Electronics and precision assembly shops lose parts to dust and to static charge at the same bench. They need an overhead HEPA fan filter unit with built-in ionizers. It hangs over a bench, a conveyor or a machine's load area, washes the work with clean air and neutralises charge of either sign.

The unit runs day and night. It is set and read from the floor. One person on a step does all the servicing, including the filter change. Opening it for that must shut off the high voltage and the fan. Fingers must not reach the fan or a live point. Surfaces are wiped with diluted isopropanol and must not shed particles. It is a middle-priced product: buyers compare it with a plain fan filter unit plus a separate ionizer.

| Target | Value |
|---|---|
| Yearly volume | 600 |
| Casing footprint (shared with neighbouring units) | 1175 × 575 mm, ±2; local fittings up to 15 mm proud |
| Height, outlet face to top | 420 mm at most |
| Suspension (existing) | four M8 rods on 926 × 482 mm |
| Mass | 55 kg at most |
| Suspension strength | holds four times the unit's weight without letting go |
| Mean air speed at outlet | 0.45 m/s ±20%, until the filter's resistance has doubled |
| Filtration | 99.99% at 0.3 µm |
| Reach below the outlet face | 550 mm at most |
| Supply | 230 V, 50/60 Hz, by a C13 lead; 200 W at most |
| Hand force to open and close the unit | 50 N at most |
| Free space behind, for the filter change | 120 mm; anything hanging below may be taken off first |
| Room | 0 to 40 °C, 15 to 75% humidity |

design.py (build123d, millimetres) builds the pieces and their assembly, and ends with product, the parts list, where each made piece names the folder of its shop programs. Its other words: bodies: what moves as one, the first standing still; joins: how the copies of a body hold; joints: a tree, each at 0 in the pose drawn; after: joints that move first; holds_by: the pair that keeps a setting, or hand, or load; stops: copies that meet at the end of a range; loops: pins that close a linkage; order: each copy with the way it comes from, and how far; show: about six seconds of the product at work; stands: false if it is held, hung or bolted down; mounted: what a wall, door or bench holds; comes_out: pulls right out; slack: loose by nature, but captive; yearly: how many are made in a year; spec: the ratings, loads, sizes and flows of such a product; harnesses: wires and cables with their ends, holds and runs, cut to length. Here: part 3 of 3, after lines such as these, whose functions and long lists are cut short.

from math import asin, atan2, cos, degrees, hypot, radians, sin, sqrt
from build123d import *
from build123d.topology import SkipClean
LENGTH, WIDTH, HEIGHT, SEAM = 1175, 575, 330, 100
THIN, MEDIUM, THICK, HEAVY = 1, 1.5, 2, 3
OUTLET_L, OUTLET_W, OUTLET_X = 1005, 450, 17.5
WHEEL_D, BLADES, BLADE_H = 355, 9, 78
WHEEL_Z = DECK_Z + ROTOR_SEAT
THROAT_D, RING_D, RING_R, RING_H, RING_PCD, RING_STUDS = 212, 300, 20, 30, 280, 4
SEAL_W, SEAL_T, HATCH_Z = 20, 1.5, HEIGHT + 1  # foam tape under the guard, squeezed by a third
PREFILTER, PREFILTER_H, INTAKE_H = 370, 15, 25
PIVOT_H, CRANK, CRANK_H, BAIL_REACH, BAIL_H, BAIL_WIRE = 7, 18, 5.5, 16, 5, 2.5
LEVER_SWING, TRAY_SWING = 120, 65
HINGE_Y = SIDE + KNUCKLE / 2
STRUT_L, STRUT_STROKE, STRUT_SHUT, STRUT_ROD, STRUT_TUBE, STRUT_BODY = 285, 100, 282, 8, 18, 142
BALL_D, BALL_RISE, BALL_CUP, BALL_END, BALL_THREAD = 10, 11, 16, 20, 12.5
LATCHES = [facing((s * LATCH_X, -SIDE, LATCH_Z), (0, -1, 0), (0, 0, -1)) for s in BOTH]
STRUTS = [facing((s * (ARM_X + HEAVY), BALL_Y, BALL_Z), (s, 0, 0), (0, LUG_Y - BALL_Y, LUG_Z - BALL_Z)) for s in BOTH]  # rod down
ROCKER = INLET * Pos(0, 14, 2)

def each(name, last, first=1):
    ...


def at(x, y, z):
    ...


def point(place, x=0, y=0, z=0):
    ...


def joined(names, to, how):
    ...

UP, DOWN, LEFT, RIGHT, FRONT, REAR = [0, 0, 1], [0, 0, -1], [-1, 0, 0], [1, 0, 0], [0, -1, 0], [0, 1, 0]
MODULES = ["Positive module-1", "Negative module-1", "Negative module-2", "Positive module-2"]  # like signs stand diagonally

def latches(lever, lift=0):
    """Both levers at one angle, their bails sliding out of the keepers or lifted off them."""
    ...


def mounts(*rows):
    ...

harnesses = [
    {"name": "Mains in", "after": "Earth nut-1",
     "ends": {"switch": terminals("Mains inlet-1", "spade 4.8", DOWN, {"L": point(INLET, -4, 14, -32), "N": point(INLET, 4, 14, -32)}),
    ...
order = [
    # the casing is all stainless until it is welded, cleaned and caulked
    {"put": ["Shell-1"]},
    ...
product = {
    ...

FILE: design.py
    "joins": [
        # spot welds; the plenum's seams, corners and sensor port are then caulked, which is not drawn
        *joined(["Seal frame-1", "Bulkhead-1", "End wall-1", *each("Hanger beam", 2), *each("Nut plate", 4)], "Shell-1", "weld"),
        *joined(["Bulkhead-1", "End wall-1", *each("Strut lug", 2)], "Seal frame-1", "weld"),
        *joined(["Bulkhead-1", "Fan deck-1"], "Cable bridge-1", "weld"),
        *joined([*each("Filter guide", 4), *each("Filter rail", 2), "Left arm-1", "Right arm-1"], "Tray-1", "weld"),
        # TIG
        *joined(each("Fan blade", BLADES), "Back plate-1", "weld"), *joined(each("Fan blade", BLADES), "Shroud-1", "weld"),
        ["Intake box-1", "Fan guard-1", "weld"],
        ["Balance clip-1", "Fan blade-2", "clamp"], ["Balance clip-2", "Fan blade-6", "clamp"],
        *joined(each("Panel nut", 10) + each("Guard nut", 8), "Shell-1", "press"),
        *[[f"Bracket nut-{k + 4}", f"Nut plate-{k}", "press"] for k in range(1, 5)],
        *joined(each("Bracket nut", 2), "Hanger beam-1", "press"), *joined(each("Bracket nut", 4, 3), "Hanger beam-2", "press"),
        *joined(each("Bonding nut", 2) + each("Spreader nut", 8) + each("Bay nut", 6, 5), "Seal frame-1", "press"),
        *joined(each("Bay nut", 4) + each("Earth stud", 4) + each("Plate standoff", 4), "Bulkhead-1", "press"),
        *joined(each("Ring stud", RING_STUDS), "Fan guard-1", "press"),
        *joined([*each("Standoff", 6), "Screen standoff-1"], "Tray-1", "press"),
        ["Earth stud-5", "Filter guide-1", "press"],
        ["Mains inlet-1", "Shell-1", "snap"], ["Trunk grommet-1", "Seal frame-1", "snap"],
        *joined(each("Lead grommet", 2), "Bulkhead-1", "snap"), *[[f"Rail grommet-{k}", f"Filter rail-{k}", "snap"] for k in (1, 2)],
        *joined(mounts("power", "speed"), "Cable bridge-1", "glue"),  # self-adhesive, as are seals, buffers, cushions and display films
        *joined(mounts("bay", "loop top") + each("Buffer", 2), "Seal frame-1", "glue"), *joined(mounts("mains", "riser"), "Bulkhead-1", "glue"),
        *joined(["Diffuser-1", *mounts("loop foot", "front", "rear")], "Tray-1", "glue"), ["Overlay-1", "Diffuser-1", "glue"],
        *[[strip, to, "glue"] for strip in each("Cushion", 2) + each("End cushion", 2) for to in ("Tray-1", "Screen-1")],
        *joined(each("Hatch seal", 4), "Fan guard-1", "glue"),
        *[[module, f"Emitter body-{k}", "glue"] for k, module in enumerate(MODULES, 1)],  # bedded in silicone
        ["HEPA filter-1", "Screen-1", "rests"],  # between rails and guides, and clamped by its gasket once the tray is latched
        *[[f"{a}-{k}", f"{b}-{k}", how] for k in range(1, 5) for a, b, how in (
            ("Probe plug", "Drop tube", "glue"), ("Drop tube", "Collar", "glue"), ("Cap", "Collar", "glue"),
            ("Cap", "Emitter body", "glue"), ("Needle guard", "Emitter body", "glue"), ("Needle", "Needle holder", "crimp"))]],
    "joints": [
        {"name": "fan", "type": "hinge", "on": "case", "moves": "fan", "at": at(0, 0, WHEEL_Z), "axis": DOWN},
        {"name": "switch", "type": "hinge", "on": "case", "moves": "rocker", "at": point(ROCKER), "axis": UP, "range": [0, 18]},
        {"name": "prefilter", "type": "slide", "on": "case", "moves": "prefilter", "at": at(0, 0, HATCH_Z + MEDIUM + INTAKE_H), "axis": FRONT,
         "range": [0, PREFILTER], "comes_out": True},
        {"name": "tray", "type": "hinge", "on": "case", "moves": "tray", "at": at(0, HINGE_Y, SEAM), "axis": RIGHT,
         "range": [0, TRAY_SWING], "after": latches(90, 30), "holds_by": ["Latch bail-1", "Keeper-1"]},
        *[joint for k, latch, strut in zip((1, 2), LATCHES, STRUTS) for joint in (
            {"name": f"lever {k}", "type": "hinge", "on": "case", "moves": f"lever {k}", "at": point(latch, z=PIVOT_H), "axis": RIGHT,
             "range": [0, LEVER_SWING]},
            {"name": f"bail {k}", "type": "hinge", "on": f"lever {k}", "moves": f"bail {k}", "at": point(latch, -CRANK, 0, CRANK_H),
             "axis": LEFT, "range": [0, 90], "slack": True},
            {"name": f"strut {k}", "type": "hinge", "on": "case", "moves": f"rod {k}", "at": point(strut, STRUT_SHUT, 0, BALL_RISE), "axis": RIGHT},
            {"name": f"stroke {k}", "type": "slide", "on": f"rod {k}", "moves": f"tube {k}", "at": point(strut, BALL_END + STRUT_BODY, 0, BALL_RISE),
             "axis": list(Plane(strut).x_dir), "range": [STRUT_SHUT - STRUT_L, STRUT_SHUT - STRUT_L + STRUT_STROKE]})]],
    "loops": [{"between": [f"tube {k}", "tray"], "at": point(strut, z=BALL_RISE), "axis": RIGHT} for k, strut in enumerate(STRUTS, 1)],
    "stops": [{"joint": "tray", "at": 0, "between": ["Filter gasket-1", "Seal frame-1"]},
              {"joint": "tray", "at": TRAY_SWING, "between": ["Left arm-1", "Buffer-1"]},
              *[{"joint": f"lever {k}", "at": 0, "between": [f"Latch lever-{k}", f"Latch base-{k}"]} for k in (1, 2)]],
    "harnesses": harnesses,
    "order": order,
    "show": [{"move": {"switch": 18}, "seconds": 0.3}, {"light": True, "seconds": 0.5},
             {"move": {"fan": 1440}, "seconds": 1.5, "steady": True}, {"move": {"switch": 0}, "light": False, "seconds": 0.2},
             {"move": {"fan": 1800, "prefilter": 300}, "seconds": 0.8},
             *[{"move": latches(lever), "seconds": 0.15} for lever in (30, 50, 70, 90)], {"move": latches(90, 30), "seconds": 0.3},
             {"move": {"tray": TRAY_SWING}, "seconds": 1.2}, {"move": {"tray": 0, "prefilter": 0}, "seconds": 1}],
    "stands": False,
    "mounted": each("Bracket", 4),
    "spec": {"size": [LENGTH, None, None], "grams": 48000, "volts": 230, "watts": 160, "rpm": 1350, "range_c": [0, 40],
             "mates": [["Shell-1", "FFU"]],  # the footprint only: the unit hangs by its brackets, with the tray free to swing
             "flows": [{"of": "air", "bar": 0.003, "in": at(40, 40, HATCH_Z + INTAKE_H / 2), "out": at(OUTLET_X, 0, SEAM)}]}}
